Hello,

We build axis drives for six-axis industrial robots and sell them to one large robot maker, who reopens our prices every year. Our dearest bought item is the AC servo motor with holding brake and resolver. We want our own, 12,000 a year, for no more than 520 euros.

It must give 18 N m at standstill without a fan, 12 N m at 3,000 rpm and 55 N m in short peaks. The cabinet supplies a 600 V DC link, 13 A continuous and 45 A peak, and 24 V at up to 1 A for the brake. With the power off, the brake holds at least 18 N m without play. Rotor inertia, brake included, stays under 80 kg cm².

The gearbox takes an IEC FF215 flange, 192 mm square: spigot 180 j6, four M12 bolts on a 215 mm circle, concentricity and axial run-out within 0.10 mm. The shaft ends 51 mm before the mounting face in a spline JIS D 2001 30 x 28 x 1, at least 30 mm long. The pinion loads it with 600 N, 37.5 mm before the face.

Only the connectors may leave the 192 mm square, up to 160 mm from the axis. Behind the face there is 260 mm. The mass limit is 24 kg. Our plugs are M23, six-pole for power and twelve-pole for signals; each outlet must turn by at least 150 degrees.

Gear oil stands at the shaft, and the outside is IP65. After a power failure a fitter turns the axis from the rear with a 12 mm socket. We repair motors ourselves, so rotor and brake must come out without a lead being cut.

We expect a motor works with machining, winding, presses and assembly, and the usual suppliers of castings, forgings, extrusions, mouldings, sintered parts, magnets, gear cutting and heat treatment.

Regards,
Purchasing, axis drives

---

## What the axis asks for

Three loads size the motor: 18 N m continuous, which is a heat problem; 55 N m peak, for shaft and joints; and 600 N at the pinion. With the bearing centres at 21.5 and 160 mm behind the mounting face, the pinion puts 600 × 197.5 / 138.5 = 856 N on the front bearing and 256 N on the rear one.

The price and 12,000 motors a year call for few pieces cut from solid and tools that form the rest.

## Four choices that fix the layout

| Choice | Taken | Alternative | Why it loses |
|---|---|---|---|
| Magnets | NdFeB, 3.5 mm thick | Ferrite, same thickness | About a third of the remanence needs about three times the core: 112 mm more, so 345 mm against 260 |
| Outer wall | The square lamination stack itself | Round 184 mm stack in an aluminium sleeve | Saves about 1.4 kg that the mass limit doesn't need, and adds a bored sleeve and a joint in the heat path |
| Brake | Permanent magnet, armature on a flat spring | Spring-applied disc on a toothed hub | The disc needs sliding play on its teeth |
| Locating bearing | Rear, beside the brake | Front | About 85 mm of aluminium at 80 K grows 85 × 11e-6 × 80 = 0.07 mm more than the shaft, a quarter of the 0.3 mm brake gap |

The price decides the second row.

## Torque from a short core

The bore is 120 mm and the rotor core 56 mm long. At 18 N m the mean shear in the gap is 18 / (2π × 0.06² × 0.056) = 14 kPa; at 55 N m it is 43 kPa.

There are 36 slots and eight poles. Each phase has six coils of 22 turns. I estimate 1.6 N m/A, still to be tested. That needs 11.3 A at standstill. At 3,000 rpm the line voltage peaks at 1.6 / √3 × 314 × √2 = 410 V, which leaves room under 600 V. More turns would eat that room; fewer would raise the current.

The coil ends lie in three tiers, one per phase, with aramid paper between them. The brake hub starts inside the ring of the rear winding head, which saves length.

## A light rotor that runs smoothly

A solid rotor would come to about 92 kg cm². Eight 24 mm windows on a 76 mm circle remove 8 × 0.194 kg, or 23 kg cm², which leaves about 69. They lie under the pole centres, where the core carries no flux round the rim.

With 36 slots and eight poles, cogging repeats every 5 degrees. The two magnet rows stand 2.5 degrees apart to cancel its main part. One lamination serves both rows: the rear half of the core is turned over. Glue and a 0.3 mm glass band hold the magnets, and 0.7 mm of air remains.

## Keeping bearings, bore and flange in line

Four round sheets of 184 mm at each end of the stack enter H7 registers in the two shields. The rear housing then centres in the rear shield's 132 mm bore. The stack is therefore part of the alignment chain.

Four M10 x 130 screws clamp the chain. At 18 N m each pulls about 9 kN, and friction carries 4 × 9,000 × 0.1 × 0.09 = 324 N m against 55. A 5 mm spring pin through one corner clocks the shields and earths the sheets.

## Shaft and bearings

The weakest drive-end section is the 26 mm groove behind the spline. Torsion there is 16 × 55,000 / (π × 26³) = 16 MPa. Bending is 600 × 31.5 × 32 / (π × 26³) = 11 MPa. Even tripled for the groove's corners, they combine to √(33² + 3 × 48²) = 89 MPa, against some 400 MPa in fatigue. Diameter is set by what slides over the shaft, not by strength.

The front bearing is a 6207, free to slide under a 220 N wave spring. The rear one is a 6206, held by a spring-steel retainer under the brake.

## Brake, oil and leads

The bought brake is rated to hold 22 N m without power and to release at 24 V and 0.9 A. Its hub slides 1 mm either way on its key, so the gap is set with feelers and locked by two screws.

A lip seal keeps gear oil out. O-rings seal the housing, lid, cap and connectors; resin, sealant and paint seal the stack. Screw holes that start outside a seal end blind or stay outside it.

The brake and temperature-sensor leads pass through a window in the rear housing to a plug under the lid. No lead moves with the rotor.

## Pieces and how they are made

| Piece | Material | Process | What it asks of the shape |
|---|---|---|---|
| Front shield, rear shield, rear housing, lid | Aluminium A380 | Die casting, then turning | Draft, cored pockets, even walls |
| Stator and end laminations | Electrical steel M400-50A | Stamping | Interlocking pegs |
| Rotor laminations | Electrical steel M400-50A | Stamping | Bore and rim cut together |
| Balancing plates | Brass C260 | Stamping | A rim that can be drilled |
| Bearing retainer, resolver clamp | Spring steel | Stamping from hard strip | Flat; they bend when fitted |
| Shaft | Alloy steel 42CrMo4 | Turning, hobbing, hardening, grinding | Steps that fall from one collar |
| Cap | Aluminium 6061-T6 | Turning from bar, broaching | Chip room under the socket |

Bearings, brake, resolver, connectors, magnets, insulation, seals and screws are bought.

## Building it and opening it again

1. Stack, pin, line, wind and impregnate the stator.
2. Build rear bearing, retainer and brake into the rear housing.
3. Build the rotor, press the rear housing on it and set the brake gap.
4. Clamp the stator between the shields and wire the power connector through the empty rear opening.
5. Guide the rotor in from the rear, passing the harness plug through its window.
6. Fit the resolver and signal connector, set the resolver's zero, then fit lid, cap and shaft seal.

For repair, the lid comes off, the harness is unplugged and four M6 screws free the housing. Rotor and brake leave through the 132 mm opening, and the resolver comes away with the housing behind them.

## Check against the brief

- **18 N m without a fan:** to be tested. With an estimated 0.46 ohm a phase, hot copper loses about 3 × 11.3² × 0.46 × 1.4 = 247 W. The skin sheds perhaps half; the gearbox flange must take the rest. Its temperature must be asked of the buyer. At the worst rotor angle one phase makes two thirds of the heat.
- **12 N m at 3,000 rpm, 55 N m peak:** to be tested.
- **13 A and 45 A:** 11.3 A and about 37 A estimated; to be tested.
- **Brake, 18 N m without play, under 1 A:** 0.9 A is met; 18 N m hot isn't shown. If the 22 N m is rated at 20 °C, the magnet's loss of 0.12% per kelvin leaves 22 × 0.904² = 18.0 N m at 100 °C. The maker must guarantee 18 N m hot, or a stronger brake is needed. Measure at 18 N m both ways whether the two set screws take up the 0.02 mm of play beside the hub's key. Release is the weak spot: up to 126 N of magnetic pull may remain against about 155 N of spring. Test it at both voltage limits, hot and cold.
- **Inertia, 80 kg cm²:** met, about 69.
- **Flange and spline:** sizes met, with 33 mm of teeth. The 0.10 mm run-outs are to be tested, since they add up over three registers. At the bolt circle, 0.064 mm of offset at the rear bearing already makes 0.10 mm, so sum the tolerances before release.
- **600 N at the pinion:** met. With preload and rotor weight the front bearing's equivalent load is about 1,000 N, and a 25 kN bearing lasts (25 / 1)³ × 10⁶ / (60 × 3,000) = 87,000 h.
- **192 mm square:** met, connectors apart.
- **160 mm from the axis:** met, 145 mm in height and 148 mm to the power connector's nose.
- **260 mm behind the face:** met, 233 mm over the cap.
- **24 kg:** met, 21.5 kg.
- **M23 outlets, 150 degrees:** met without plugs, 270 for power and 180 for signals. Pointing rearward, the power plug passes over the signal elbow, whose top lies 14.2 mm below the plug's axis, so a plug up to 28 mm across just clears it. Over a signal plug as thick, only 27 mm clears. The buyer has yet to give the diameters; thicker plugs need a higher power connector.
- **Gear oil and IP65:** to be tested. The painted edges of 107 sheets are the part to watch.
- **12 mm socket from the rear:** it fits the hexagon under the cap. Without 24 V the fitter turns against the closed brake's 22 N m, and the brake's maker must allow that slip.
- **Rotor and brake out without cutting a lead:** met, by the plug. To change the brake, its two contacts must also release from the socket.
- **520 euros, 12,000 a year:** not costed; quotes for bought parts and castings must settle it. The stack as wall, the die castings and the stampings serve it. The rotor sheets come from their own strip, so the stator's bore slugs are scrap and a later saving to examine.

design.py (build123d, millimetres) builds the pieces and their assembly, and ends with product, the parts list, where each made piece names the folder of its shop programs. Its other words: bodies: what moves as one, the first standing still; joins: how the copies of a body hold; joints: a tree, each at 0 in the pose drawn; after: joints that move first; holds_by: the pair that keeps a setting, or hand, or load; loose: taken away before the rest moves; flexible: thin and springy; stops: copies that meet at the end of a range; cables: drawn only; order: each copy with the way it comes from, and how far; show: about six seconds of the product at work; stands: false if it is held, hung or bolted down; mounted: what a wall, door or bench holds; bends: pressed aside as the other moves; part_of: the larger machine; in_place: wound, tied or threaded where it sits; yearly: how many are made in a year; spec: the ratings, loads, sizes and flows of such a product; drives: what moves each axis; tools: tool points with their payload; tolerances: datums, sizes and fits that matter, by piece. Part 1 of 3:

FILE: design.py
"""Eight-pole AC servo motor for a robot axis: 192 mm flange, 18 N m, holding brake, resolver."""
from functools import cache
from math import acos, cos, degrees, pi, radians, sin, tan

from build123d import *


# Pieces are built with z along the shaft and y toward the connectors. A name that ends in _Z is a station behind the mounting face.

# Flange and body
FRAME = 192
FLANGE_FLAT, FLANGE_T, FLANGE_PARTING_Z = 147, 12, 6
SPIGOT_D, SPIGOT_H = 180, 4  # IEC 60072 FF215, j6
MOUNT_PCD, MOUNT_HOLE_D = 215, 14  # IEC 60072 FF215, for M12 8.8 bolts at 40 kN
BODY_FLAT, NOTCH_R, EDGE_R = 127, 12, 4
FRONT_SEAM_Z, REAR_SEAM_Z, BODY_END_Z = 38, 91.5, 163
TIE_PCD, TIE_ANGLE, TIE_SEAT_Z, TIE_RECESS_R = 202, 59, 152, 10.5
TIE_HOLE_D, TIE_LENGTH, FRONT_BOSS_R, REAR_BOSS_R = 11, 130, 8.5, 10

# Die castings
DRAFT, DEEP_DRAFT, CORE_DRAFT, SHORT_DRAFT, STOCK, LEAD_IN = 0.6, 1.3, 1.5, 2.5, 0.5, 0.5
WALL, RIB_T = 4.5, 4
REGISTER_D, REGISTER_DEPTH = 184, 3  # H7, a transition fit on the end laminations
FRONT_FLOOR_Z, REAR_FLOOR_Z, OPENING_D = 6.5, 158, 132
PILOT_Z, PILOT_WALL = 148, 4.5  # collar in the rear shield that centres the rear housing
EARTH_R, EARTH_Z, LUG_T, LOCK_WASHER_T = 74, 143, 0.8, 0.5
EARTH_PIN, EARTH_PIN_D, EARTH_PIN_L, EARTH_PIN_DEPTH, EARTH_PIN_BOSS_R = (91, 58.5), 5, 70, 10, 11  # ISO 8752, through the stack into both shields
EARTH_CORE = (89.4, 59)  # cored hole under that pin's corner of the front shield
PORT_RIB_Y, PORT_RIB_Z, PORT_RIB_T = 87.8, 100, 4.5

# Rear housing, lid and cap
HOUSING_AF, HOUSING_FLAT, HOUSING_CREASE = 153, 77, 52.5
HOUSING_END_Z, LID_END_Z, LID_BEVEL_Y, LID_BEVEL, LID_SEAM_R = 197.5, 208, 57, 10, 2
HOUSING_PCD, HOUSING_ANGLE, HOUSING_SEAT_Z = 155, 26, 189
LID_ANGLE, LID_SEAT_Z, LID_SPIGOT_D, LID_SPIGOT_Z, LID_FLOOR_Z = 64, 202, 140, 191, 204.5
HOUSING_NOSE_Z, NOSE_FLOOR_Z, DISH_FLOOR_Z, RESOLVER_HUB_Z = 147, 151.5, 156.5, 188
LEAD_HOLE_L, LEAD_HOLE_W, LEAD_HOLE_R, LEAD_HOLE_ANGLE = 16, 7.5, 57.5, 80  # window that passes the harness plug
SEAL_CORD, GROOVE_W, GROOVE_DEPTH, HOUSING_GROOVE_Z, LID_GROOVE_Z = 2, 2.65, 1.55, 156.5, 193
NECK_D, NECK_END_Z, CAP_D, CAP_H = 29, 227, 34, 6
CAP_THREAD, CAP_PITCH, CAP_REACH, CAP_SOCKET_AF, CAP_SOCKET_DEPTH = 24, 1.5, 9.5, 8, 6
FIT, HOUSING_FIT, LID_FIT = 0.04, 0.03, 0.16  # play of a spigot in its bore, on the diameter; the housing's is H7/g6

# Connectors (M23 x 1 angled receptacles): station, seat above the axis, flange, hole pitch, flange height, barrel height, barrel, nose end
POWER = dict(name="power plug", z=115, seat=95.3, flange=29, pitch=22.6, foot=10, rise=36.5, barrel=26, nose=39)
SIGNAL = dict(name="signal plug", z=178.5, seat=75.8, flange=26, pitch=19.8, foot=8, rise=29, barrel=25, nose=37)
PORT_D, PORT_DEPTH, PAD_W, PAD_R, INSERT_Y, NOSE_L = 18, 10, 33, 6, 12, 14
BEAD_H = 1.8  # round the foot of an elbow
SWIVEL_R, SWIVEL_L, SWIVEL_BORE, COLLAR_H = 10.2, 9, 16, 5  # an elbow's spigot in its flange
LOCK_DROP, LOCK_GROOVE_R, LOCK_L, SWIVEL_SEAL_DROP, SWIVEL_SEAL_R = 3, 9.4, 5, 6.7, 9  # its lock screw and O-ring, below the flange's rim
LABEL_BASE, LABEL_LENGTH, LABEL_BASE_Z, LABEL_OFFSET, LABEL_T = 40, 41, 138, 5, 0.2
RATING_W, RATING_H, RATING_X = 28, 60, -46

# Harness of the brake and the temperature sensor: a tie in the rear shield, and a plug and socket under the lid
HARNESS_TIE_R, HARNESS_TIE_Z, LOOP_R, EAR_T = 77, 135, 68, 1.5
SOCKET_ANGLE, SOCKET_R, SOCKET, PLUG, PLUG_DEPTH, HARNESS_PITCH = 60, 54, (13.5, 14, 6.5), (11.5, 13, 4.5), 7, 2.5  # width, length, height

# Stator
SHEET_T, STACK_INSET, END_SHEETS = 0.5, 0.6, 4
STACK_SHEETS = round((REAR_SEAM_Z - FRONT_SEAM_Z) / SHEET_T)  # nominal: a pack is stacked to its height under the press, within half a sheet
INTERLOCK_PCD, INTERLOCK_D, INTERLOCK_H = 174, 3, 0.25
CORE_FRONT_Z, CORE_REAR_Z = FRONT_SEAM_Z - END_SHEETS * SHEET_T, REAR_SEAM_Z + END_SHEETS * SHEET_T
BORE_D, SLOTS, TOOTH_W, SLOT_MOUTH, SLOT_IN, SLOT_OUT = 120, 36, 5, 2.6, 61.8, 75
LINER_T, WEDGE_T, WEDGE_LAP, CUFF = 0.25, 0.4, 4.5, 4  # lap and cuffs give 4 mm of creepage from wire to core
HEAD_IN, HEAD_OUT, TIER_H, SEPARATOR_T = 75.5, 84.5, 6.5, 0.4
TAIL_R, TAIL_D, TAIL_L, SLEEVE_D, SLEEVE_L = 71, 3.6, 3, 4.6, 8
HEAD_END_Z = CORE_REAR_Z + CUFF + 3 * TIER_H + 2 * SEPARATOR_T
COILS = {1: (0, 3), 5: (0, 4), 14: (0, 4), 19: (0, 3), 23: (0, 4), 32: (0, 4)}  # one phase, in which no two coils cross: first slot of each, and its slots from there
FIRST_SLOT_ANGLE, PHASE_SHIFTS = 60, (0, 12, 6)  # U, V, W: slots by which each is turned
PHASE_STARTS, PHASE_FINISHES = (1, 3, 6), (22, 17, 20)  # each starts in a go side and finishes in a return side

# Rotor
ROTOR_Z, ROTOR_SHEETS, ROTOR_D, ROTOR_BORE = 37, 112, 111, 40
ROTOR_L = ROTOR_SHEETS * SHEET_T
POLES, MAGNET_T, MAGNET_ARC, STAGGER, BAND_T = 8, 3.5, 37, 2.5, 0.3
WINDOW_D, WINDOW_PCD, BALANCE_D, BALANCE_BORE, BALANCE_T = 24, 76, 116, 40.2, 1.5
POLE_RIB_H, POLE_RIB_ARC = 0.8, 7.6  # ribs that locate the magnets
TAB_W, TAB_H, TAB_RELIEF_R, CORE_KEYWAY_W, CORE_KEYWAY_DEPTH = 3.9, 1.6, 0.7, 4, 2  # each sheet's tab and its keyway

# Bearings and seal: bore, outside, width
FRONT_BEARING, FRONT_BEARING_Z = (35, 72, 17), 13  # 6207
REAR_BEARING, REAR_BEARING_Z = (30, 62, 16), 152  # 6206
SUPPORT_RING = (30, 42, 2.5)  # DIN 988
SHAFT_SEAL, SHAFT_SEAL_Z = (32, 47, 7), -1  # DIN 3760
WAVES, WAVE_H, WAVE_T, WAVE_W, FRONT_HUB_Z = 3, 3, 0.8, 5.5, 31  # the preload stays within 195 to 245 N over 0.5 of error in length

# Brake and resolver
BRAKE_D, BRAKE_L, BRAKE_HUB_Z, BRAKE_HUB_L, BRAKE_GAP, BRAKE_PCD = 104, 32, 97.5, 25, 0.3, 88
BRAKE_RECESS_D, BRAKE_RECESS_DEPTH, DOWEL_D, DOWEL_L, DOWEL_ANGLE = 78, 1, 5, 10, 270
HUB_D, HUB_TRAVEL, HUB_SCREW_Z, HUB_SCREW_L, HUB_SCREW_ANGLES = 50, 1, 102, 8, (210, 330)  # the hub slides on its key by the travel either way to set the gap
ARMATURE_T, DISC_SPRING_T, DISC_SPRING_W, RIVET_PCD, RETAINER_D, RETAINER_T, RETAINER_BORE = 6.5, 0.8, 16, 68, 103.8, 0.8, 54
BRAKE_MAGNET_BORE, INNER_POLE_R, SHUNT_GAP = 88.5, 33, 1  # the coil drives all of the magnet's flux across this gap between the poles
BEARING_NIP = 0.25  # the rear bearing stands so far out of its bore; 0.1 with the narrowest ring
BRAKE_FLOOR_Z = REAR_BEARING_Z + BEARING_NIP
BRAKE_BACK_Z = BRAKE_FLOOR_Z - RETAINER_T
BRAKE_FACE_Z = BRAKE_BACK_Z - BRAKE_L
DISC_SPRING_Z = BRAKE_FACE_Z - ARMATURE_T - BRAKE_GAP - DISC_SPRING_T
RESOLVER_D, RESOLVER_BORE, RESOLVER_L, RESOLVER_NUT_Z = 52.4, 17, 26, 198.5  # size 21
CLAMP_PCD, CLAMP_ANGLE, CLAMP_T, CLAMP_D, CLAMP_BORE, CLAMP_LUG_R = 80, 0, 0.6, 60, 38, 6
CLAMP_PRESS = 0.4  # the resolver stands so far above the clamp's bosses
RESOLVER_Z = HOUSING_END_Z + CLAMP_PRESS - RESOLVER_L

# Shaft
SHAFT_TIP_Z, SPLINE_END_Z, RING_Z = -51, -18, -37.5
# Involute spline JIS D 2001 (NF E 22-141) 30 x 28 x 1, centred on its flanks, for a pinion broached to the same standard
SPLINE_TEETH, SPLINE_MODULE, SPLINE_D, SPLINE_ANGLE, SPLINE_SHIFT, SPLINE_PLAY = 28, 1, 29.8, 20, 0.8, 0.03
SPLINE_BLANK_D = SPLINE_MODULE * (SPLINE_TEETH + 2 * SPLINE_SHIFT + 2)
SPLINE_ROOT_D = SPLINE_BLANK_D - 4.5 * SPLINE_MODULE  # a full-depth hob cuts 0.25 under the standard's root
RING_W, RING_T = 3.5, 2
RUNOUT_D, TRACK_Z, COLLAR_D, HUB_SEAT_D, NUT_THREAD, HEX_Z, HEX_AF, SHAFT_END_Z = 26, -6, 44, 35, 16, 208, 12, 216.5
# Keys, DIN 6885 A: width, height, length, depth in the shaft, seat, station. All keyways lie in one line, so the resolver's rotor is clocked to the magnets.
BRAKE_KEY = dict(w=10, h=8, l=22, depth=5, seat=HUB_SEAT_D, z=BRAKE_HUB_Z + BRAKE_HUB_L / 2)
RESOLVER_KEY = dict(w=3, h=3, l=12, depth=1.8, seat=RESOLVER_BORE, z=RESOLVER_Z + RESOLVER_L / 2)
CLIP_T, CLIP_GROOVE_W, REAR_CLIP_D = 1.5, 1.6, 28.6  # DIN 471
HUB_SHOULDER_Z, HUB_END_Z = BRAKE_HUB_Z - HUB_TRAVEL, BRAKE_HUB_Z + BRAKE_HUB_L
REAR_SHOULDER_Z, REAR_CLIP_Z = REAR_BEARING_Z - SUPPORT_RING[2], REAR_BEARING_Z + REAR_BEARING[2]
SEAT_PRESS, CORE_PRESS, SEAT_PLAY, DOWEL_PRESS, CENTRE_D = 0.015, 0.06, 0.02, 0.02, 5  # m5 seats; knurled core seat; sliding seats; dowel; centre holes

# Clearance holes, ISO 273 medium
M4_CLEAR, M5_CLEAR = 4.5, 5.5

# Tapped holes: thread, pitch, depth of thread, depth of full drill
TIE_TAP, HOUSING_TAP, SMALL_TAP = (10, 1.5, 19, 23), (6, 1, 11.5, 14), (4, 0.7, 9, 11)
PORT_TAP = (3, 0.5, 4.8, 5.6)  # blind, since they lie outside the connectors' O-rings

BASE = (Align.CENTER, Align.CENTER, Align.MIN)
TOP = (Align.CENTER, Align.CENTER, Align.MAX)


def polar(r, angle):
    return r * cos(radians(angle)), r * sin(radians(angle))


def circle_of(pcd, count, angle):
    return [polar(pcd / 2, angle + k * 360 / count) for k in range(count)]


def spots_at(spots, z):
    return [(x, y, z) for x, y in spots]


def level(z):
    return Plane.XY.offset(z)


def rounded(corners, plane=Plane.XY):
    """A closed outline through corners (u, v), or (u, v, radius) where it is rounded."""
    with BuildSketch(plane) as outline:
        Polygon(*[c[:2] for c in corners], align=None)
        for u, v, radius in (c for c in corners if len(c) == 3):
            fillet(outline.vertices().sort_by_distance((u, v, 0))[0], radius)
    return outline.sketch


def section(*corners):
    """Half of a round piece's section, by corners (radius, z)."""
    return rounded(corners, Plane.XZ)


def four_times(quarter):
    """The corners of a quarter, repeated round the axis."""
    return [(c * x - s * y, s * x + c * y, *r) for c, s in ((1, 0), (0, 1), (-1, 0), (0, -1)) for x, y, *r in quarter]


def sector(r_in, r_out, start, end):
    with BuildSketch() as face:
        with BuildLine():
            inner, outer = CenterArc((0, 0), r_in, start, end - start), CenterArc((0, 0), r_out, start, end - start)
            Line(inner @ 0, outer @ 0)
            Line(inner @ 1, outer @ 1)
        make_face()
    return face.sketch


def inset(corners, depth):
    """Rounded corners, counter-clockwise, moved inward by depth."""
    points, moved = [Vector(*c[:2]) for c in corners], []
    for k, corner in enumerate(corners):
        before, after = (points[k] - points[k - 1]).normalized(), (points[(k + 1) % len(points)] - points[k]).normalized()
        p = points[k] + Vector(0, 0, 1).cross(before + after) * depth / (1 + before.dot(after))
        moved.append((p.X, p.Y, corner[2] - depth * (1 if before.cross(after).Z > 0 else -1)))
    return moved


def drafted(corners, start, end, angle, blend=0):
    """A prism from z = start to z = end that narrows by angle; blend rounds the edges of its narrow end."""
    ends = rounded(corners, level(start)), rounded(inset(corners, abs(end - start) * tan(radians(angle))), level(end))
    prism = Solid.make_loft([face.face().outer_wire() for face in ends], ruled=True)
    narrow = end if angle > 0 else start
    return prism.fillet(blend, prism.edges().filter_by_position(Axis.Z, narrow - 0.01, narrow + 0.01)) if blend else prism


def lobed(side, flat, crease, edge_r, crease_r):
    return four_times([(side, flat, edge_r), (crease, crease, crease_r), (flat, side, edge_r)])


# Hole patterns and outlines
MOUNT_HOLES, TIE_HOLES = circle_of(MOUNT_PCD, 4, 45), circle_of(TIE_PCD, 4, TIE_ANGLE)
HOUSING_HOLES, LID_HOLES = circle_of(HOUSING_PCD, 4, HOUSING_ANGLE), circle_of(HOUSING_PCD, 4, LID_ANGLE)
BRAKE_HOLES, CLAMP_HOLES = circle_of(BRAKE_PCD, 4, 45), circle_of(CLAMP_PCD, 3, CLAMP_ANGLE)
POLE_ANGLE = -STAGGER / 2  # the poles stand so far off the tab's line: the rear half of the core is turned over, which staggers them
WINDOWS = circle_of(WINDOW_PCD, POLES, POLE_ANGLE)  # one under the middle of each pole, where no flux passes
INTERLOCKS = circle_of(INTERLOCK_PCD, 4, 0)
DOWEL_HOLE, SOCKET_HOLE, HARNESS_TIE_HOLE = polar(BRAKE_PCD / 2, DOWEL_ANGLE), polar(CLAMP_PCD / 2, SOCKET_ANGLE), polar(HARNESS_TIE_R, LEAD_HOLE_ANGLE)
TIE_X, TIE_Y = TIE_HOLES[0]
FLANGE_OUTLINE = four_times([(FRAME / 2, FLANGE_FLAT / 2, EDGE_R), (FLANGE_FLAT / 2, FRAME / 2, EDGE_R)])
BODY_OUTLINE = lobed(FRAME / 2, BODY_FLAT / 2, BODY_FLAT / 2, EDGE_R, NOTCH_R)
HOUSING_OUTLINE = lobed(HOUSING_AF / 2, HOUSING_FLAT / 2, HOUSING_CREASE, EDGE_R, 3)
ROOM_SIDE, ROOM_FLAT = FRAME / 2 - WALL - 0.5, BODY_FLAT / 2 - WALL - 0.5
# Cored pockets that keep the walls even: in the mounting face, where each bolt keeps a seat of 370 mm2, and in a corner of the rear housing
FLANGE_POCKET = [(75, 57.5, 20), (92.5, 25, 1.6), (92.5, 72.5, 3), (88.5, 76.5, 1.3), (88.5, 70, 7), (78, 59.5, 6)]  # one half
CORNER_POCKET = [(73.8, 11, 1.7), (73.8, 37, 3), (54.5, 48.2, 1.7), (65.2, 31.7, 30)]


def room_outline(boss_r):
    """The inside of a shield at its open end: an even wall, with a boss for each tie screw, and one corner filled for the earth pin."""
    x, y = TIE_X - boss_r, TIE_Y - boss_r
    corners = four_times([(ROOM_SIDE, ROOM_FLAT, 4), (ROOM_FLAT, ROOM_FLAT, NOTCH_R + 2), (ROOM_FLAT, y, 3), (x, y, boss_r), (x, ROOM_SIDE, 4)])
    return [(ROOM_SIDE, ROOM_FLAT, EARTH_PIN_BOSS_R), *corners[1:]]


def mirrored(corners):
    """The same outline on the other side of the diagonal."""
    return [(y, x, r) for x, y, r in corners[::-1]]


def tapped(tap):
    """Cutter for a blind tapped hole, from z = 0 down."""
    d, pitch, thread, drilled = tap
    core = (d - pitch) / 2
    with BuildPart() as hole:
        revolve(section((0, 0), (0, -drilled - core * tan(radians(31))), (core, -drilled), (core, -thread), (d / 2, -thread), (d / 2, 0)), Axis.Z)
    return hole.part


def ribs(count, angle, r_in, r_out, floor, *skyline):
    """Drafted radial ribs on a floor; skyline gives their upper edge by (radius, z)."""
    with BuildPart() as fan:
        with BuildSketch(level(floor - 1)):
            with PolarLocations((r_in + r_out) / 2, count, angle):
                Rectangle(r_out - r_in, RIB_T)
        extrude(amount=skyline[0][1] - floor + 2, taper=CORE_DRAFT)
        revolve(section((r_in, floor - 1), (r_out, floor - 1), *skyline[::-1]), Axis.Z, mode=Mode.INTERSECT)
    return fan.part


def port_plane(plug):
    """The seat of a connector: z out of the motor, y toward the front."""
    return Plane((0, plug["seat"], plug["z"]), x_dir=(1, 0, 0), z_dir=(0, 1, 0))


def port_screws(plug):
    return [(u * plug["pitch"] / 2, v * plug["pitch"] / 2) for u, v in ((1, 1), (-1, 1), (-1, -1), (1, -1))]


# Turned contours, by (radius, z), as the lathe follows them
SPRING_SEAT_Z = FRONT_BEARING_Z - WAVE_H
SEAL_STOP_Z = SHAFT_SEAL_Z + SHAFT_SEAL[2]
FRONT_BORE_R, REAR_BORE_R, SEAL_BORE_R = FRONT_BEARING[1] / 2 + 0.01, REAR_BEARING[1] / 2 + 0.005, SHAFT_SEAL[1] / 2
BRAKE_SEAT_R, RESOLVER_SEAT_R, HOUSING_SPIGOT_R = (BRAKE_D + FIT) / 2, (RESOLVER_D + FIT) / 2, (OPENING_D - HOUSING_FIT) / 2
CAP_SEAL_Z = NECK_END_Z - GROOVE_W


def mouth(r, z, way):
    """The lead-in of a bore of radius r that opens at z and runs along way."""
    return [(r + LEAD_IN, z), (r, z + way * LEAD_IN)]


def nose(r, z, way):
    """The lead-in of a spigot of radius r that begins at z and runs along way."""
    return [(r - LEAD_IN, z), (r, z + way * LEAD_IN)]


def register(z, way):
    return [*mouth(REGISTER_D / 2, z, way), (REGISTER_D / 2, z + way * REGISTER_DEPTH), (REGISTER_D / 2 - 4, z + way * REGISTER_DEPTH)]


FRONT_BEARING_BORE = [*mouth(FRONT_BORE_R, FRONT_HUB_Z, -1), (FRONT_BORE_R, SPRING_SEAT_Z), (30, SPRING_SEAT_Z)]
SEAL_BORE = [*mouth(SEAL_BORE_R, SHAFT_SEAL_Z, 1), (SEAL_BORE_R, SEAL_STOP_Z), (19.5, SEAL_STOP_Z)]
SPIGOT = [*nose(SPIGOT_D / 2, -SPIGOT_H, 1), (SPIGOT_D / 2, 0), (124, 0)]
OPENING = [(OPENING_D / 2 + 0.8, BODY_END_Z), (OPENING_D / 2, BODY_END_Z - 1.5), (OPENING_D / 2, PILOT_Z - 1)]
HOUSING_SPIGOT = [*nose(HOUSING_SPIGOT_R, HOUSING_NOSE_Z, 1), (HOUSING_SPIGOT_R, BODY_END_Z), (88, BODY_END_Z)]
BRAKE_SEAT = [*mouth(BRAKE_SEAT_R, HOUSING_NOSE_Z, 1), (BRAKE_SEAT_R, BRAKE_FLOOR_Z), (29, BRAKE_FLOOR_Z)]
REAR_BEARING_BORE = [*mouth(REAR_BORE_R, BRAKE_FLOOR_Z, 1), (REAR_BORE_R, REAR_CLIP_Z), (26.5, REAR_CLIP_Z)]
RESOLVER_SEAT = [*mouth(RESOLVER_SEAT_R, RESOLVER_HUB_Z, -1), (RESOLVER_SEAT_R, RESOLVER_Z), (22.5, RESOLVER_Z)]
LID_BORE = [(LID_SPIGOT_D / 2 + 0.8, HOUSING_END_Z), (LID_SPIGOT_D / 2, HOUSING_END_Z - 1.5), (LID_SPIGOT_D / 2, LID_SPIGOT_Z - 0.5), (LID_SPIGOT_D / 2 - 3, LID_SPIGOT_Z - 0.5)]
LID_SPIGOT = [*nose((LID_SPIGOT_D - LID_FIT) / 2, LID_SPIGOT_Z, 1), ((LID_SPIGOT_D - LID_FIT) / 2, HOUSING_END_Z), (88, HOUSING_END_Z)]
NECK_BORE = [*mouth(CAP_THREAD / 2 + 0.1, NECK_END_Z, -1), (CAP_THREAD / 2 + 0.1, CAP_SEAL_Z - 0.3), (CAP_THREAD / 2, CAP_SEAL_Z - 0.4), (CAP_THREAD / 2, 210)]


def bored(contour, r_in=0):
    """What a boring bar takes: all inside the contour."""
    return section((r_in, contour[0][1]), *contour, (r_in, contour[-1][1]))


def turned(contour):
    """What a turning tool takes: all outside the contour, with its nose radius at the shoulder."""
    return section(*contour[:-2], (*contour[-2], 0.4), contour[-1], (contour[-1][0], contour[0][1]))


def faced(z, way, r_in=0, r_out=125):
    """The stock on a face at z that looks along way."""
    return section((r_in, z), (r_out, z), (r_out, z + way * 2), (r_in, z + way * 2))


def groove(r, z):
    return section((r - GROOVE_DEPTH, z), (r + 1, z), (r + 1, z + GROOVE_W), (r - GROOVE_DEPTH, z + GROOVE_W))


def notch_blend(radius=2):
    """The cove between the walls of one notch and the flange."""
    wall, end = BODY_FLAT / 2 - 0.1, FRAME / 2 - EDGE_R
    with BuildPart() as cove:
        with BuildLine(level(FLANGE_T)) as root:
            FilletPolyline((end, wall), (wall, wall), (wall, end), radius=NOTCH_R)
        with BuildSketch(Plane.YZ.offset(end)):
            with Locations((wall + radius, FLANGE_T + radius)):
                Rectangle(radius + 1, radius + 1, align=Align.MAX)
                Circle(radius + 0.05, mode=Mode.SUBTRACT)
        sweep(path=root.line)
    return cove.part


@cache
def front_shield_casting():
    top = FRONT_SEAM_Z + STOCK
    with BuildPart() as shield:
        add(drafted(FLANGE_OUTLINE, FLANGE_PARTING_Z, FLANGE_T, DRAFT, 1.5))
        add(drafted(BODY_OUTLINE, FLANGE_PARTING_Z, top, DRAFT))
        # Blends from the notches into the flange's corners
        with PolarLocations(0, 4):
            add(notch_blend())
        add(drafted(FLANGE_OUTLINE, FLANGE_PARTING_Z, -STOCK, SHORT_DRAFT))
        # Spigot ring, and the dished face inside it
        revolve(section((84, 0), (84, -SPIGOT_H - STOCK), (SPIGOT_D / 2 + 0.4, -SPIGOT_H - STOCK), (SPIGOT_D / 2 + 0.7, 0)), Axis.Z)
        revolve(section((0, -5), (85.5, -5), (84.5, 2, 2), (30, 2, 1.5), (29, SHAFT_SEAL_Z - STOCK), (0, SHAFT_SEAL_Z - STOCK)), Axis.Z, mode=Mode.SUBTRACT)
        revolve(section((0, SHAFT_SEAL_Z - STOCK), (29, SHAFT_SEAL_Z - STOCK), (29.4, 0), (0, 0)), Axis.Z)
        # Room for the winding head
        with BuildPart(mode=Mode.SUBTRACT):
            add(drafted(room_outline(FRONT_BOSS_R), top, FRONT_FLOOR_Z, CORE_DRAFT, 1.5))
            revolve(section((ROOM_SIDE, 5), (115, 5), (115, 9.5), (ROOM_SIDE + 0.5, 9.5)), Axis.Z, mode=Mode.SUBTRACT)
        with PolarLocations(0, 4):
            add(drafted(FLANGE_POCKET + mirrored(FLANGE_POCKET), -STOCK, FLANGE_PARTING_Z - 0.5, SHORT_DRAFT + 0.5, 0.8), mode=Mode.SUBTRACT)
        # Bearing hub and its ribs
        revolve(section((0, 5), (45, 5), (45, FRONT_FLOOR_Z), (41.6, FRONT_FLOOR_Z, 2), (40.6, FRONT_HUB_Z + STOCK), (0, FRONT_HUB_Z + STOCK)), Axis.Z)
        add(ribs(8, 22.5, 38, 92, FRONT_FLOOR_Z, (38, 28), (42, 28), (58, 8.5), (92, 8.5)))  # 3 clear of the winding head
        revolve(section((0, -5), (SEAL_BORE_R - 0.2, -5), (SEAL_BORE_R - 0.7, SEAL_STOP_Z - STOCK), (20.3, SEAL_STOP_Z - STOCK), (20, FLANGE_PARTING_Z), (20.2, 8), (30.5, 8),
                        (31, SPRING_SEAT_Z + STOCK), (FRONT_BORE_R - 0.9, SPRING_SEAT_Z + STOCK), (FRONT_BORE_R - 0.3, FRONT_HUB_Z + 1), (0, FRONT_HUB_Z + 1)), Axis.Z, mode=Mode.SUBTRACT)
        # Cored leads for the mounting holes and the tie screws, and the cored hole under the earth pin
        with Locations(*spots_at(MOUNT_HOLES, FLANGE_PARTING_Z)):
            Cone(6.2, 6.6, 7, align=BASE, mode=Mode.SUBTRACT)
            Cone(6.6, 6.2, 7, align=TOP, mode=Mode.SUBTRACT)
        with Locations(*spots_at(TIE_HOLES, top)):
            Cone(3.4, 4.05, 28.5, align=TOP, mode=Mode.SUBTRACT)
        with Locations((*EARTH_CORE, FLANGE_PARTING_Z - 1)):
            Cone(1.9, 1.5, 8, align=BASE, mode=Mode.SUBTRACT)
    return shield.part


def make_front_shield(machined=True):
    if not machined:
        return front_shield_casting()
    with BuildPart() as shield:
        add(front_shield_casting())
        revolve([faced(FRONT_SEAM_Z, 1), bored(register(FRONT_SEAM_Z, -1)), faced(FRONT_HUB_Z, 1, r_out=44), bored(FRONT_BEARING_BORE),
                 faced(-SPIGOT_H, -1), turned(SPIGOT), faced(SHAFT_SEAL_Z, -1, r_out=32), bored(SEAL_BORE)], Axis.Z, mode=Mode.SUBTRACT)
        with Locations(*MOUNT_HOLES):
            Cylinder(MOUNT_HOLE_D / 2, FLANGE_T + 1, align=BASE, mode=Mode.SUBTRACT)
        with Locations(*spots_at(TIE_HOLES, FRONT_SEAM_Z)):
            add(tapped(TIE_TAP), mode=Mode.SUBTRACT)
        with Locations((*EARTH_PIN, FRONT_SEAM_Z)):
            add(drilled(EARTH_PIN_D, EARTH_PIN_DEPTH), mode=Mode.SUBTRACT)
    return shield.part


@cache
def rear_shield_casting():
    front, back = REAR_SEAM_Z - STOCK, BODY_END_Z - STOCK
    with BuildPart() as shield:
        add(drafted(BODY_OUTLINE, front, back, DRAFT, 2))
        # Recesses for the tie screws' heads, open to the corner, with blended rims
        left, low = TIE_X - TIE_RECESS_R, TIE_Y - TIE_RECESS_R
        recess = drafted([(left, low, TIE_RECESS_R - 1), (70, low, 2), (70, 102, 2), (left, 102, 2)], TIE_SEAT_Z, BODY_END_Z + 1, -SHORT_DRAFT, 1)
        with PolarLocations(0, 4):
            add(recess, mode=Mode.SUBTRACT)
        fillet(shield.edges(Select.NEW), 0.8)
        extrude(rounded(inset(HOUSING_OUTLINE, -0.5), level(back)), 2 * STOCK)  # land for the rear housing
        with BuildPart(mode=Mode.SUBTRACT):
            add(drafted(room_outline(REAR_BOSS_R), front, REAR_FLOOR_Z, DEEP_DRAFT, 1.2))
            # Collar round the opening
            pilot_r = OPENING_D / 2 + PILOT_WALL
            revolve(section((0, PILOT_Z), (pilot_r, PILOT_Z, 1), (pilot_r + 0.5, REAR_FLOOR_Z + 1), (0, REAR_FLOOR_Z + 1)), Axis.Z, mode=Mode.SUBTRACT)
            # Metal under the tie screws' recesses, bosses for the housing screws, the earth screw and the harness tie, and their webs to the collar
            webs = circle_of(2 * pilot_r + 2, 4, HOUSING_ANGLE) + [polar(pilot_r + 1, angle) for angle in (90, LEAD_HOLE_ANGLE)]
            bosses = [(TIE_HOLES, TIE_RECESS_R + 3.5, TIE_SEAT_Z - 4), (HOUSING_HOLES, 6, 145), ([(0, EARTH_R)], 4, EARTH_Z), ([HARNESS_TIE_HOLE], 4, HARNESS_TIE_Z), (webs, 3.2, PILOT_Z + 1.5)]
            for spots, radius, z in bosses:
                with Locations(*spots_at(spots, z)):
                    Cone(radius, radius + 0.4, REAR_FLOOR_Z + 1 - z, align=BASE, mode=Mode.SUBTRACT)
            # Two ribs close the power connector's screw holes
            left, right = -PORT_RIB_T / 2, PORT_RIB_T / 2
            with Locations((-POWER["pitch"] / 2, 0), (POWER["pitch"] / 2, 0)):
                add(drafted([(left, PORT_RIB_Y, 1.5), (right, PORT_RIB_Y, 1.5), (right, FRAME / 2, 1.5), (left, FRAME / 2, 1.5)], PORT_RIB_Z, REAR_FLOOR_Z + 1, -DEEP_DRAFT, 0.8), mode=Mode.SUBTRACT)
        with Locations(*spots_at(HOUSING_HOLES, BODY_END_Z + STOCK)):
            Cone(1.75, 2.3, 12, align=TOP, mode=Mode.SUBTRACT)
        with Locations((0, 0, PILOT_Z - 1)):
            Cone(OPENING_D / 2 - 0.25, OPENING_D / 2 - 0.8, BODY_END_Z - PILOT_Z + 2, align=BASE, mode=Mode.SUBTRACT)
        # Cored holes for the tie screws
        with Locations(*spots_at(TIE_HOLES, front)):
            Cone(TIE_HOLE_D / 2 + 1.2, TIE_HOLE_D / 2, TIE_SEAT_Z - front, align=BASE, mode=Mode.SUBTRACT)
    return shield.part


def make_rear_shield(machined=True):
    if not machined:
        return rear_shield_casting()
    with BuildPart() as shield:
        add(rear_shield_casting())
        revolve([faced(REAR_SEAM_Z, -1), bored(register(REAR_SEAM_Z, 1)), faced(BODY_END_Z, 1), bored(OPENING)], Axis.Z, mode=Mode.SUBTRACT)
        with Locations(*spots_at(HOUSING_HOLES, BODY_END_Z)):
            add(tapped(HOUSING_TAP), mode=Mode.SUBTRACT)
        with Locations(Location((0, EARTH_R, EARTH_Z), (180, 0, 0)), Location((*HARNESS_TIE_HOLE, HARNESS_TIE_Z), (180, 0, 0))):
            add(tapped(SMALL_TAP), mode=Mode.SUBTRACT)
        with Locations(Location((*EARTH_PIN, REAR_SEAM_Z), (180, 0, 0))):
            add(drilled(EARTH_PIN_D, EARTH_PIN_DEPTH), mode=Mode.SUBTRACT)
        # Seat, port and screw holes of the power connector
        with BuildSketch(port_plane(POWER)):
            RectangleRounded(PAD_W, PAD_W, PAD_R)
        extrude(amount=2, mode=Mode.SUBTRACT)
        with BuildSketch(port_plane(POWER)):
            Circle(PORT_D / 2)
        extrude(amount=-PORT_DEPTH, mode=Mode.SUBTRACT)
        with Locations(port_plane(POWER)):
            with Locations(*port_screws(POWER)):
                add(tapped(PORT_TAP), mode=Mode.SUBTRACT)
    return shield.part


def lead_hole(z, grow=0):
    """Outline of the window for the leads, at its narrow front end."""
    with BuildSketch(level(z)) as window:
        with PolarLocations(LEAD_HOLE_R, 1, LEAD_HOLE_ANGLE):
            SlotOverall(LEAD_HOLE_L + 2 * grow, LEAD_HOLE_W + 2 * grow, rotation=90)
    return window.sketch


@cache
def rear_housing_casting():
    front, back, tip = BODY_END_Z - STOCK, HOUSING_END_Z + STOCK, HOUSING_NOSE_Z - STOCK
    with BuildPart() as housing:
        add(drafted(HOUSING_OUTLINE, front, back, DRAFT, LID_SEAM_R))
        revolve(section((0, tip), (OPENING_D / 2 + 0.3, tip), (OPENING_D / 2 + 0.7, front), (0, front)), Axis.Z)
        # Resolver space round the hub
        revolve(section((0, back + 1), (0, RESOLVER_HUB_Z + STOCK), (30.5, RESOLVER_HUB_Z + STOCK), (31, RESOLVER_Z + STOCK, 1.5), (34.5, RESOLVER_Z + STOCK, 2), (35.1, DISH_FLOOR_Z, 2), (55.3, DISH_FLOOR_Z, 1.5),
                        (55.6, NOSE_FLOOR_Z, 1), (61.8, NOSE_FLOOR_Z, 1), (62.3, BODY_END_Z + 3.5, 1.5), (LID_SPIGOT_D / 2 - 1.8, BODY_END_Z + 3.5, 1.5), (LID_SPIGOT_D / 2 - 1, back + 1)),
                Axis.Z, mode=Mode.SUBTRACT)
        add(ribs(6, CLAMP_ANGLE, 29, 65, NOSE_FLOOR_Z, (29, 186), (44, 186), (65, 164)))
        with Locations(*spots_at([*CLAMP_HOLES, SOCKET_HOLE], DISH_FLOOR_Z - 1)):
            Cone(4.7, 4, back - DISH_FLOOR_Z + 1, align=BASE)
        with Locations(*spots_at([*circle_of(CLAMP_PCD - 9, 3, CLAMP_ANGLE), polar((CLAMP_PCD - 9) / 2, SOCKET_ANGLE)], DISH_FLOOR_Z - 1)):  # webs from these bosses to the hub
            Cone(4.2, 3.7, RESOLVER_Z - DISH_FLOOR_Z, align=BASE)
        # Cored seats of the brake, the bearing and the resolver
        revolve(section((0, tip), (BRAKE_SEAT_R - 0.3, tip), (BRAKE_SEAT_R - 0.6, BRAKE_FLOOR_Z - STOCK), (REAR_BORE_R - 0.3, BRAKE_FLOOR_Z - STOCK), (REAR_BORE_R - 0.8, REAR_CLIP_Z - STOCK),
                        (27.4, REAR_CLIP_Z - STOCK), (27.2, REAR_CLIP_Z + 1), (23.7, REAR_CLIP_Z + 1), (23.4, RESOLVER_Z + STOCK), (RESOLVER_SEAT_R - 0.7, RESOLVER_Z + STOCK),
                        (RESOLVER_SEAT_R - 0.3, RESOLVER_HUB_Z + 1), (0, RESOLVER_HUB_Z + 1)), Axis.Z, mode=Mode.SUBTRACT)
        # Recesses for the housing screws' heads, and pockets in the eight corners
        with BuildSketch(level(HOUSING_SEAT_Z)):
            with PolarLocations(0, 4):
                with Locations(*[Location(polar(HOUSING_PCD / 2, HOUSING_ANGLE), way) * Pos(8, 0) for way in (12, 76)]):
                    SlotCenterToCenter(16, 10.6)
        extrude(amount=10, taper=-CORE_DRAFT, mode=Mode.SUBTRACT)
        with PolarLocations(0, 4):
            add([drafted(CORNER_POCKET, front, HOUSING_SEAT_Z - 4, DEEP_DRAFT, 0.6), drafted(mirrored(CORNER_POCKET), front, HOUSING_END_Z - 6.5, DEEP_DRAFT, 0.6)], mode=Mode.SUBTRACT)
        # Cored holes: housing screws, beside their recesses, under the bosses, and the window for the leads
        with Locations(*spots_at(HOUSING_HOLES, HOUSING_SEAT_Z)):
            Cone(3.35, 3.2, 4, align=TOP, mode=Mode.SUBTRACT)
        with Locations(*spots_at(circle_of(HOUSING_PCD - 5, 4, HOUSING_ANGLE - 9) + circle_of(HOUSING_PCD - 6, 4, HOUSING_ANGLE + 8), back)):
            Cone(1.4, 1.8, 9, align=TOP, mode=Mode.SUBTRACT)
        with Locations(*spots_at([*CLAMP_HOLES, SOCKET_HOLE], BRAKE_FLOOR_Z - STOCK)):
            Cone(3, 2, 22, align=BASE, mode=Mode.SUBTRACT)
        extrude(lead_hole(tip), DISH_FLOOR_Z + 0.5 - tip, taper=-CORE_DRAFT, mode=Mode.SUBTRACT)
    return housing.part


def make_rear_housing(machined=True):
    if not machined:
        return rear_housing_casting()
    with BuildPart() as housing:
        add(rear_housing_casting())
        revolve([faced(HOUSING_NOSE_Z, -1), turned(HOUSING_SPIGOT), groove(HOUSING_SPIGOT_R, HOUSING_GROOVE_Z), bored(BRAKE_SEAT), bored(REAR_BEARING_BORE),
                 faced(HOUSING_END_Z, 1), bored(LID_BORE, 60), faced(RESOLVER_HUB_Z, 1, r_out=32), bored(RESOLVER_SEAT)], Axis.Z, mode=Mode.SUBTRACT)
        with Locations(*spots_at([*LID_HOLES, *CLAMP_HOLES, SOCKET_HOLE], HOUSING_END_Z)):
            add(tapped(SMALL_TAP), mode=Mode.SUBTRACT)
        with Locations(*spots_at(BRAKE_HOLES, BRAKE_FLOOR_Z)):
            Cylinder(M5_CLEAR / 2, 6, align=BASE, mode=Mode.SUBTRACT)
        with Locations((*DOWEL_HOLE, BRAKE_FLOOR_Z)):
            Cylinder((DOWEL_D - DOWEL_PRESS) / 2, 6, align=BASE, mode=Mode.SUBTRACT)
        # Seat, port and screw holes of the signal connector
        with BuildSketch(port_plane(SIGNAL)):
            Rectangle(PAD_W, 40)
        extrude(amount=2, mode=Mode.SUBTRACT)
        with BuildSketch(port_plane(SIGNAL)):
            Circle(PORT_D / 2)
        extrude(amount=-PORT_DEPTH, mode=Mode.SUBTRACT)
        with Locations(port_plane(SIGNAL)):
            with Locations(*port_screws(SIGNAL)):
                add(tapped(PORT_TAP), mode=Mode.SUBTRACT)
    return housing.part


def lid_roof(z):
    """The lid from the side: flat in the middle, falling away at the top and the bottom."""
    half = [(FRAME / 2, LID_SPIGOT_Z), (FRAME / 2, z - (FRAME / 2 - LID_BEVEL_Y) * tan(radians(LID_BEVEL))), (LID_BEVEL_Y, z, 20)]
    return rounded(half + [(-y, *rest) for y, *rest in half[::-1]], Plane.YZ)


@cache
def lid_casting():
    front, tip, neck = HOUSING_END_Z - STOCK, LID_SPIGOT_Z - STOCK, NECK_END_Z + STOCK
    with BuildPart() as lid:
        add(drafted(inset(HOUSING_OUTLINE, 0.1), front, LID_END_Z + 1, CORE_DRAFT))
        extrude(lid_roof(LID_END_Z), FRAME / 2, both=True, mode=Mode.INTERSECT)
        fillet([e for e in lid.edges() if min(v.Z for v in e.vertices()) > front + 1 and e.length < HOUSING_FLAT], 2)
        revolve(section((0, tip), (LID_SPIGOT_D / 2 + 0.3, tip), (LID_SPIGOT_D / 2 + 0.6, front), (0, front)), Axis.Z)
        revolve(section((0, LID_END_Z), (24, LID_END_Z), (NECK_D / 2 + 0.3, 214, 3), (NECK_D / 2, neck), (0, neck)), Axis.Z)
        revolve(section((0, tip), (LID_SPIGOT_D / 2 - 4, tip), (LID_SPIGOT_D / 2 - 4.6, LID_FLOOR_Z, 2), (21, LID_FLOOR_Z, 3), (10.9, 212, 2), (10.4, neck), (0, neck)), Axis.Z, mode=Mode.SUBTRACT)
        # A channel between the spigot and the rim keeps the wall even
        with BuildPart(mode=Mode.SUBTRACT):
            add(drafted(inset(HOUSING_OUTLINE, 2.8), front, LID_END_Z, SHORT_DRAFT))
            extrude(lid_roof(LID_FLOOR_Z), FRAME / 2, both=True, mode=Mode.INTERSECT)
            revolve(section((0, front), (LID_SPIGOT_D / 2 + 0.6, front), (LID_SPIGOT_D / 2 + 0.95, LID_FLOOR_Z), (0, LID_FLOOR_Z)), Axis.Z, mode=Mode.SUBTRACT)
            with Locations(*spots_at(circle_of(HOUSING_PCD - 3, 4, LID_ANGLE), front)):
                Cone(7.6, 8, LID_FLOOR_Z - front, align=BASE, mode=Mode.SUBTRACT)
            with Locations(*spots_at(circle_of(LID_SPIGOT_D + 3, 4, 45), front)):
                Cone(4.6, 5, LID_FLOOR_Z - front, align=BASE, mode=Mode.SUBTRACT)
        # Counterbored screw holes
        with Locations(*spots_at(LID_HOLES, LID_SEAT_Z)):
            Cone(4, 4.3, LID_END_Z - LID_SEAT_Z, align=BASE, mode=Mode.SUBTRACT)
            Cone(M4_CLEAR / 2 + 0.35, M4_CLEAR / 2, LID_SEAT_Z - front, align=TOP, mode=Mode.SUBTRACT)
    return lid.part


def make_lid(machined=True):
    if not machined:
        return lid_casting()
    with BuildPart() as lid:
        add(lid_casting())
        revolve([faced(LID_SPIGOT_Z, -1), turned(LID_SPIGOT), groove((LID_SPIGOT_D - LID_FIT) / 2, LID_GROOVE_Z), faced(NECK_END_Z, 1), bored(NECK_BORE)], Axis.Z, mode=Mode.SUBTRACT)
    return lid.part


CAP_NECK_R = CAP_THREAD / 2 + 0.1 - GROOVE_DEPTH
CAP_THREAD_END = [(CAP_THREAD / 2 - 1, -CAP_REACH), (CAP_THREAD / 2, 1 - CAP_REACH), (CAP_THREAD / 2, 0), (CAP_D / 2 - 0.5, 0), (CAP_D / 2, 0.5), (CAP_D / 2, CAP_H - 2)]
CAP_CROWN = [(CAP_D / 2 - 6, CAP_H), (CAP_D / 2 - 1, CAP_H - 1), (CAP_D / 2, CAP_H - 2)]


def make_cap():
    """Screw cap over the release hexagon; z = 0 is the face under its head."""
    with BuildPart() as cap:
        revolve(section((0, -CAP_REACH), *CAP_THREAD_END, *CAP_CROWN[1::-1], (0, CAP_H)), Axis.Z)
        revolve(section((CAP_NECK_R, -GROOVE_W), (CAP_D, -GROOVE_W), (CAP_D, 0), (CAP_NECK_R, 0)), Axis.Z, mode=Mode.SUBTRACT)
        with BuildSketch(level(CAP_H)):
            RegularPolygon(CAP_SOCKET_AF / 2, 6, major_radius=False)
        extrude(amount=-CAP_SOCKET_DEPTH, mode=Mode.SUBTRACT)
        with Locations((0, 0, CAP_H)):  # chip room under the socket
            add(drilled(CAP_SOCKET_AF, CAP_SOCKET_DEPTH + 2), mode=Mode.SUBTRACT)
    return cap.part


def drilled(d, depth):
    """Cutter for a drilled hole with its point, from z = 0 down."""
    with BuildPart() as hole:
        revolve(section((0, 0), (0, -depth - d / 2 * tan(radians(31))), (d / 2, -depth), (d / 2, 0)), Axis.Z)
    return hole.part


def slot_half(x, inset=0):
    """Half the width of a slot between parallel teeth, at x from the axis."""
    return x * tan(radians(180 / SLOTS)) - TOOTH_W / 2 - inset


def slot_corners():
    half = [(BORE_D / 2 - 1, -SLOT_MOUTH / 2), (SLOT_IN - 0.8, -SLOT_MOUTH / 2), (SLOT_IN, -slot_half(SLOT_IN) + 0.6), (SLOT_IN, -slot_half(SLOT_IN)), (SLOT_OUT, -slot_half(SLOT_OUT), 2)]
    return half + [(x, -y, *r) for x, y, *r in half[::-1]]


def slot_inside(inset, start):
    """The slot's section from start outward, less inset."""
    end = SLOT_OUT - inset
    return rounded([(start, -slot_half(start, inset)), (end, -slot_half(end, inset), 2 - inset), (end, slot_half(end, inset), 2 - inset), (start, slot_half(start, inset))])


def stator_sheet(outline):
    """Four half-sheared pegs press into the next sheet's pits: they hold the pack, and earth each sheet through the next."""
    with BuildPart() as sheet:
        with BuildSketch():
            add(outline)
            Circle(BORE_D / 2, mode=Mode.SUBTRACT)
            with PolarLocations(0, SLOTS):
                add(rounded(slot_corners()), mode=Mode.SUBTRACT)
        extrude(amount=SHEET_T)
        with Locations(*spots_at(INTERLOCKS, SHEET_T)):
            Cylinder(INTERLOCK_D / 2, INTERLOCK_H, align=BASE)
        with Locations(*INTERLOCKS):
            Cylinder(INTERLOCK_D / 2, INTERLOCK_H, align=BASE, mode=Mode.SUBTRACT)
    return sheet.part


def make_stator_lamination():
    with BuildSketch() as outline:
        add(rounded(inset(BODY_OUTLINE, STACK_INSET)))
        with Locations(*TIE_HOLES):
            Circle(TIE_HOLE_D / 2, mode=Mode.SUBTRACT)
        with Locations(EARTH_PIN):
            Circle(EARTH_PIN_D / 2, mode=Mode.SUBTRACT)
    return stator_sheet(outline.sketch)


def make_end_lamination():
    """Round sheets at both ends of the stack: they centre the shields without play."""
    with BuildSketch() as outline:
        Circle(REGISTER_D / 2)
    return stator_sheet(outline.sketch)


LINER_L = CORE_REAR_Z - CORE_FRONT_Z + 2 * CUFF


def make_earth_pin():
    """Slotted spring pin, drawn as fitted. It bites into the bare edge of each sheet and into both shields, and clocks them."""
    r = EARTH_PIN_D / 2
    with BuildPart() as pin:
        revolve(section((r - 1, 0), (r - 0.4, 0), (r, 1), (r, EARTH_PIN_L - 1), (r - 0.4, EARTH_PIN_L), (r - 1, EARTH_PIN_L)), Axis.Z)
        Box(EARTH_PIN_D, 0.4, EARTH_PIN_L, align=(Align.MIN, Align.CENTER, Align.MIN), mode=Mode.SUBTRACT)
    return pin.part


def make_slot_liner():
    with BuildPart() as liner:
        with BuildSketch():
            add(slot_inside(0, SLOT_IN))
            add(slot_inside(LINER_T, SLOT_IN - 1), mode=Mode.SUBTRACT)
        extrude(amount=LINER_L)
    return liner.part


def wedge_section():
    """A channel that shuts the slot; its legs lap the liner from inside."""
    with BuildSketch() as channel:
        add(slot_inside(LINER_T, SLOT_IN))
        add(slot_inside(LINER_T + WEDGE_T, SLOT_IN + WEDGE_T), mode=Mode.SUBTRACT)
        Rectangle(2 * (SLOT_IN + WEDGE_LAP), 2 * TOOTH_W, mode=Mode.INTERSECT)
    return channel.sketch


def make_slot_wedge():
    with BuildPart() as wedge:
        extrude(wedge_section(), LINER_L)
    return wedge.part


def slot_angle(slot):
    return FIRST_SLOT_ANGLE + slot * 360 / SLOTS


def tier_z(tier):
    """Where a tier of coil ends begins, at the front and at the rear."""
    reach = CUFF + tier * (TIER_H + SEPARATOR_T)
    return CORE_FRONT_Z - reach - TIER_H, CORE_REAR_Z + reach


@cache
def coil_ends(slots):
    """The bundle that joins the coil sides in these slots, bent out over the yoke."""
    with BuildPart() as ends:
        with BuildSketch() as plan:
            add(sector(HEAD_IN, HEAD_OUT + 1, slot_angle(slots[0]), slot_angle(slots[-1])))
            with Locations(*[Rot(Z=slot_angle(slot)) * Pos(SLOT_IN + WEDGE_LAP + 0.2, 0) for slot in slots]):
                Rectangle(HEAD_OUT - SLOT_IN + 2, HEAD_OUT - HEAD_IN, align=(Align.MIN, Align.CENTER))
            Circle(HEAD_OUT, mode=Mode.INTERSECT)
            fillet([v for v in plan.vertices() if Vector(v).length > HEAD_OUT - 1], 7)
            fillet([v for v in plan.vertices() if Vector(v).length < HEAD_IN + 0.1], 2.2)
        extrude(amount=TIER_H)
        fillet(ends.edges().group_by(Axis.Z)[0] + ends.edges().group_by(Axis.Z)[-1], 1.5)
    return ends.part


def phase_slots(shift):
    return [(shift + first + slot) % SLOTS for first, slots in COILS.items() for slot in slots]

def phase_winding(tier):
    """Six coils of 22 turns in series. Their start comes out at the top, their finish at the bottom."""
    # Turns and jumpers are drawn as one solid, and the lacing of the three tiers is left out
    (front, rear), shift = tier_z(tier), PHASE_SHIFTS[tier]
    with BuildPart() as winding:
        with BuildSketch(level(front + TIER_H / 2)):
            with Locations(*[Rot(Z=slot_angle(slot)) for slot in phase_slots(shift)]):
                add(slot_inside(LINER_T, SLOT_IN + WEDGE_T) - wedge_section())
        sides = extrude(amount=rear - front, mode=Mode.PRIVATE)
        ends = [Location((0, 0, z), (shift + first) * 360 / SLOTS) * coil_ends(slots) for first, slots in COILS.items() for z in (front, rear)]
        jumpers = Pos(Z=rear + 2.2) * ring(2 * HEAD_IN + 5, 2 * HEAD_IN + 9, 2.1)
        add([sides, *ends, jumpers])
        for slot, end in ((PHASE_STARTS[tier], rear + TIER_H + TAIL_L), (PHASE_FINISHES[tier], HEAD_END_Z + 1)):
            with Locations((*polar(TAIL_R, slot_angle(slot)), end)):
                Cylinder(TAIL_D / 2, end - rear - TIER_H / 2, align=TOP)
    return winding.part


def make_phase_u():
    return phase_winding(0)


def make_phase_v():
    return phase_winding(1)


def make_phase_w():
    return phase_winding(2)


def make_phase_separator():
    """Lies on one tier of coil ends, at z = 0. Its flaps are tucked down between that tier and the coil sides of the other phases."""
    bore, pitch = 2 * SLOT_OUT + 0.2, 360 / SLOTS
    with BuildPart() as paper:
        with Locations((0, 0, -TIER_H)):
            add(ring(bore, bore + 2 * SEPARATOR_T, TIER_H))
        for slot in phase_slots(0):
            extrude(sector(SLOT_IN, HEAD_OUT, slot_angle(slot) - 0.51 * pitch, slot_angle(slot) + 0.51 * pitch), TIER_H, dir=(0, 0, -1), mode=Mode.SUBTRACT)
        add(ring(bore, 2 * HEAD_OUT + 3, SEPARATOR_T))
    return paper.part


def make_star_link():
    with BuildPart() as link:
        extrude(sector(TAIL_R - 2.5, TAIL_R + 2.5, slot_angle(min(PHASE_FINISHES)) - 3, slot_angle(max(PHASE_FINISHES)) + 3), 3)
        fillet(link.edges(), 1)
    return link.part


def make_temperature_sensor():
    with BuildPart() as sensor:
        Box(4, 14, 2.5, align=BASE)
        fillet(sensor.edges().filter_by(Axis.Y), 1)
    return sensor.part


def make_rotor_lamination():
    """Ribs on the rim locate the magnets, and a tab in the bore clocks the sheet on the shaft."""
    rim, bore, between = ROTOR_D / 2, ROTOR_BORE / 2, POLE_ANGLE + 180 / POLES
    with BuildPart() as sheet:
        with BuildSketch() as plan:
            with Locations(Rot(Z=between)):
                Circle(rim)
            with PolarLocations(0, POLES, between):
                add(sector(rim - 1, rim + POLE_RIB_H, -POLE_RIB_ARC / 2, POLE_RIB_ARC / 2))
            fillet(plan.vertices(), 0.25)
            add(keyed_bore(bore), mode=Mode.SUBTRACT)
            with Locations(*WINDOWS):
                Circle(WINDOW_D / 2, mode=Mode.SUBTRACT)
        extrude(amount=SHEET_T)
    return sheet.part


def keyed_bore(r):
    """The hole of a rotor sheet: a relief on each side of the tab clears the keyway's edges."""
    with BuildSketch() as hole:
        with Locations(Rot(Z=90)):
            Circle(r)
        with Locations((0, r)):
            with GridLocations(TAB_W + 2 * TAB_RELIEF_R, 0, 2, 1):
                SlotCenterToCenter(0.8, 2 * TAB_RELIEF_R, rotation=90)
            Rectangle(TAB_W, 2 * TAB_H, mode=Mode.SUBTRACT)
        fillet([v for v in hole.vertices() if v.Y < r], 0.3)
    return hole.sketch


def make_balancing_plate():
    with BuildPart() as plate:
        with BuildSketch():
            Circle(BALANCE_D / 2)
            Circle(BALANCE_BORE / 2, mode=Mode.SUBTRACT)
            with Locations(*WINDOWS):
                Circle(WINDOW_D / 2, mode=Mode.SUBTRACT)
        extrude(amount=BALANCE_T)
    return plate.part


def make_magnet():
    with BuildPart() as magnet:
        extrude(sector(ROTOR_D / 2 + 0.05, ROTOR_D / 2 + MAGNET_T, -MAGNET_ARC / 2, MAGNET_ARC / 2), ROTOR_L / 2)
    return magnet.part


def ring(bore, outside, width):
    with BuildPart() as part:
        Cylinder(outside / 2, width, align=BASE)
        Cylinder(bore / 2, width, align=BASE, mode=Mode.SUBTRACT)
    return part.part


def make_rotor_band():
    return ring(ROTOR_D + 2 * MAGNET_T, ROTOR_D + 2 * (MAGNET_T + BAND_T), ROTOR_L)


# The shaft's contour from each end to the collar, by (radius, z), and its grooves by (root diameter, from, width)
COLLAR_Z = FRONT_BEARING_Z + FRONT_BEARING[2]
CORE_SEAT_Z = ROTOR_Z - BALANCE_T
TRACK_R, FRONT_SEAT_R, REAR_SEAT_R, HUB_SEAT_R = SHAFT_SEAL[0] / 2, (FRONT_BEARING[0] + SEAT_PRESS) / 2, (REAR_BEARING[0] + SEAT_PRESS) / 2, (HUB_SEAT_D - SEAT_PLAY) / 2
CORE_SEAT_R, RESOLVER_SHAFT_R = (ROTOR_BORE + CORE_PRESS) / 2, (RESOLVER_BORE - SEAT_PLAY) / 2
FRONT_SEAT_Z, HUB_SEAT_END_Z = FRONT_BEARING_Z - 2, HUB_END_Z + 2 * HUB_TRAVEL
SHAFT_FRONT = [(SPLINE_D / 2 - 1.5, SHAFT_TIP_Z), (SPLINE_D / 2, SHAFT_TIP_Z + 1.5), (SPLINE_D / 2, TRACK_Z), (TRACK_R, TRACK_Z + 2.5), (TRACK_R, FRONT_SEAT_Z),
               *nose(FRONT_SEAT_R, FRONT_SEAT_Z, 1), (FRONT_SEAT_R, COLLAR_Z), *nose(COLLAR_D / 2, COLLAR_Z, 1), (COLLAR_D / 2, CORE_SEAT_Z - 1)]
SHAFT_REAR = [*nose(6.75, SHAFT_END_Z, -1), (6.75, HEX_Z), (NUT_THREAD / 2 - 0.7, HEX_Z), (NUT_THREAD / 2, HEX_Z - 0.7), (NUT_THREAD / 2, RESOLVER_NUT_Z - 2), (RESOLVER_SHAFT_R, RESOLVER_NUT_Z - 2.5),
              (RESOLVER_SHAFT_R, RESOLVER_Z), *nose(REAR_SEAT_R, RESOLVER_Z, -1), (REAR_SEAT_R, REAR_SHOULDER_Z), (HUB_SEAT_D / 2 - 0.25, REAR_SHOULDER_Z), (HUB_SEAT_D / 2 - 0.25, HUB_SEAT_END_Z + 1),
              (HUB_SEAT_R, HUB_SEAT_END_Z), (HUB_SEAT_R, HUB_SHOULDER_Z), (CORE_SEAT_R - 0.5, HUB_SHOULDER_Z), (CORE_SEAT_R, HUB_SHOULDER_Z - 1.5), (CORE_SEAT_R, CORE_SEAT_Z), (COLLAR_D / 2, CORE_SEAT_Z), (COLLAR_D / 2, CORE_SEAT_Z - 1)]
FRONT_GROOVES = [(RUNOUT_D, SPLINE_END_Z, TRACK_Z - SPLINE_END_Z), (SHAFT_SEAL[0] - 0.6, FRONT_SEAT_Z - 2, 2), (FRONT_BEARING[0] - 0.6, COLLAR_Z - 2, 2)]
REAR_GROOVES = [(NUT_THREAD - 1.6, RESOLVER_NUT_Z - 2, 2), (RESOLVER_BORE - 0.6, RESOLVER_Z, 2), (REAR_CLIP_D, REAR_CLIP_Z, CLIP_GROOVE_W), (REAR_BEARING[0] - 0.6, REAR_SHOULDER_Z, 2),
                (HUB_SEAT_D - 0.6, HUB_SHOULDER_Z, 1.5), (ROTOR_BORE - 0.4, CORE_SEAT_Z, 0.5)]
CORE_KEYWAY = dict(w=CORE_KEYWAY_W, l=HUB_SHOULDER_Z - ROTOR_Z + CORE_KEYWAY_W, depth=CORE_KEYWAY_DEPTH, seat=ROTOR_BORE, z=(ROTOR_Z + HUB_SHOULDER_Z) / 2)  # open to the rear


def keyway_floor(key):
    return Plane((0, key["seat"] / 2 - key["depth"], key["z"]), x_dir=(0, 0, 1), z_dir=(0, 1, 0))


def half_tooth(r):
    """Half the angle that a tooth of the spline takes up at radius r, in radians."""
    pressure = radians(SPLINE_ANGLE)
    here = acos(SPLINE_TEETH * SPLINE_MODULE / 2 * cos(pressure) / r)
    return (pi / 2 + 2 * SPLINE_SHIFT * tan(pressure) - SPLINE_PLAY / SPLINE_MODULE) / SPLINE_TEETH + tan(pressure) - pressure - tan(here) + here


def spline_gap():
    """The gap between two involute teeth of the spline, about the x axis."""
    radii = (SPLINE_ROOT_D / 2, (SPLINE_ROOT_D + SPLINE_D) / 4, SPLINE_D / 2 + 0.1)
    flank = [polar(r, 180 / SPLINE_TEETH - degrees(half_tooth(r))) for r in radii]
    other = [(x, -y) for x, y in flank]
    with BuildSketch() as gap:
        with BuildLine():
            ThreePointArc(*flank)
            Line(flank[-1], other[-1])
            ThreePointArc(*other)
            Line(other[0], flank[0])
        make_face()
    return gap.sketch
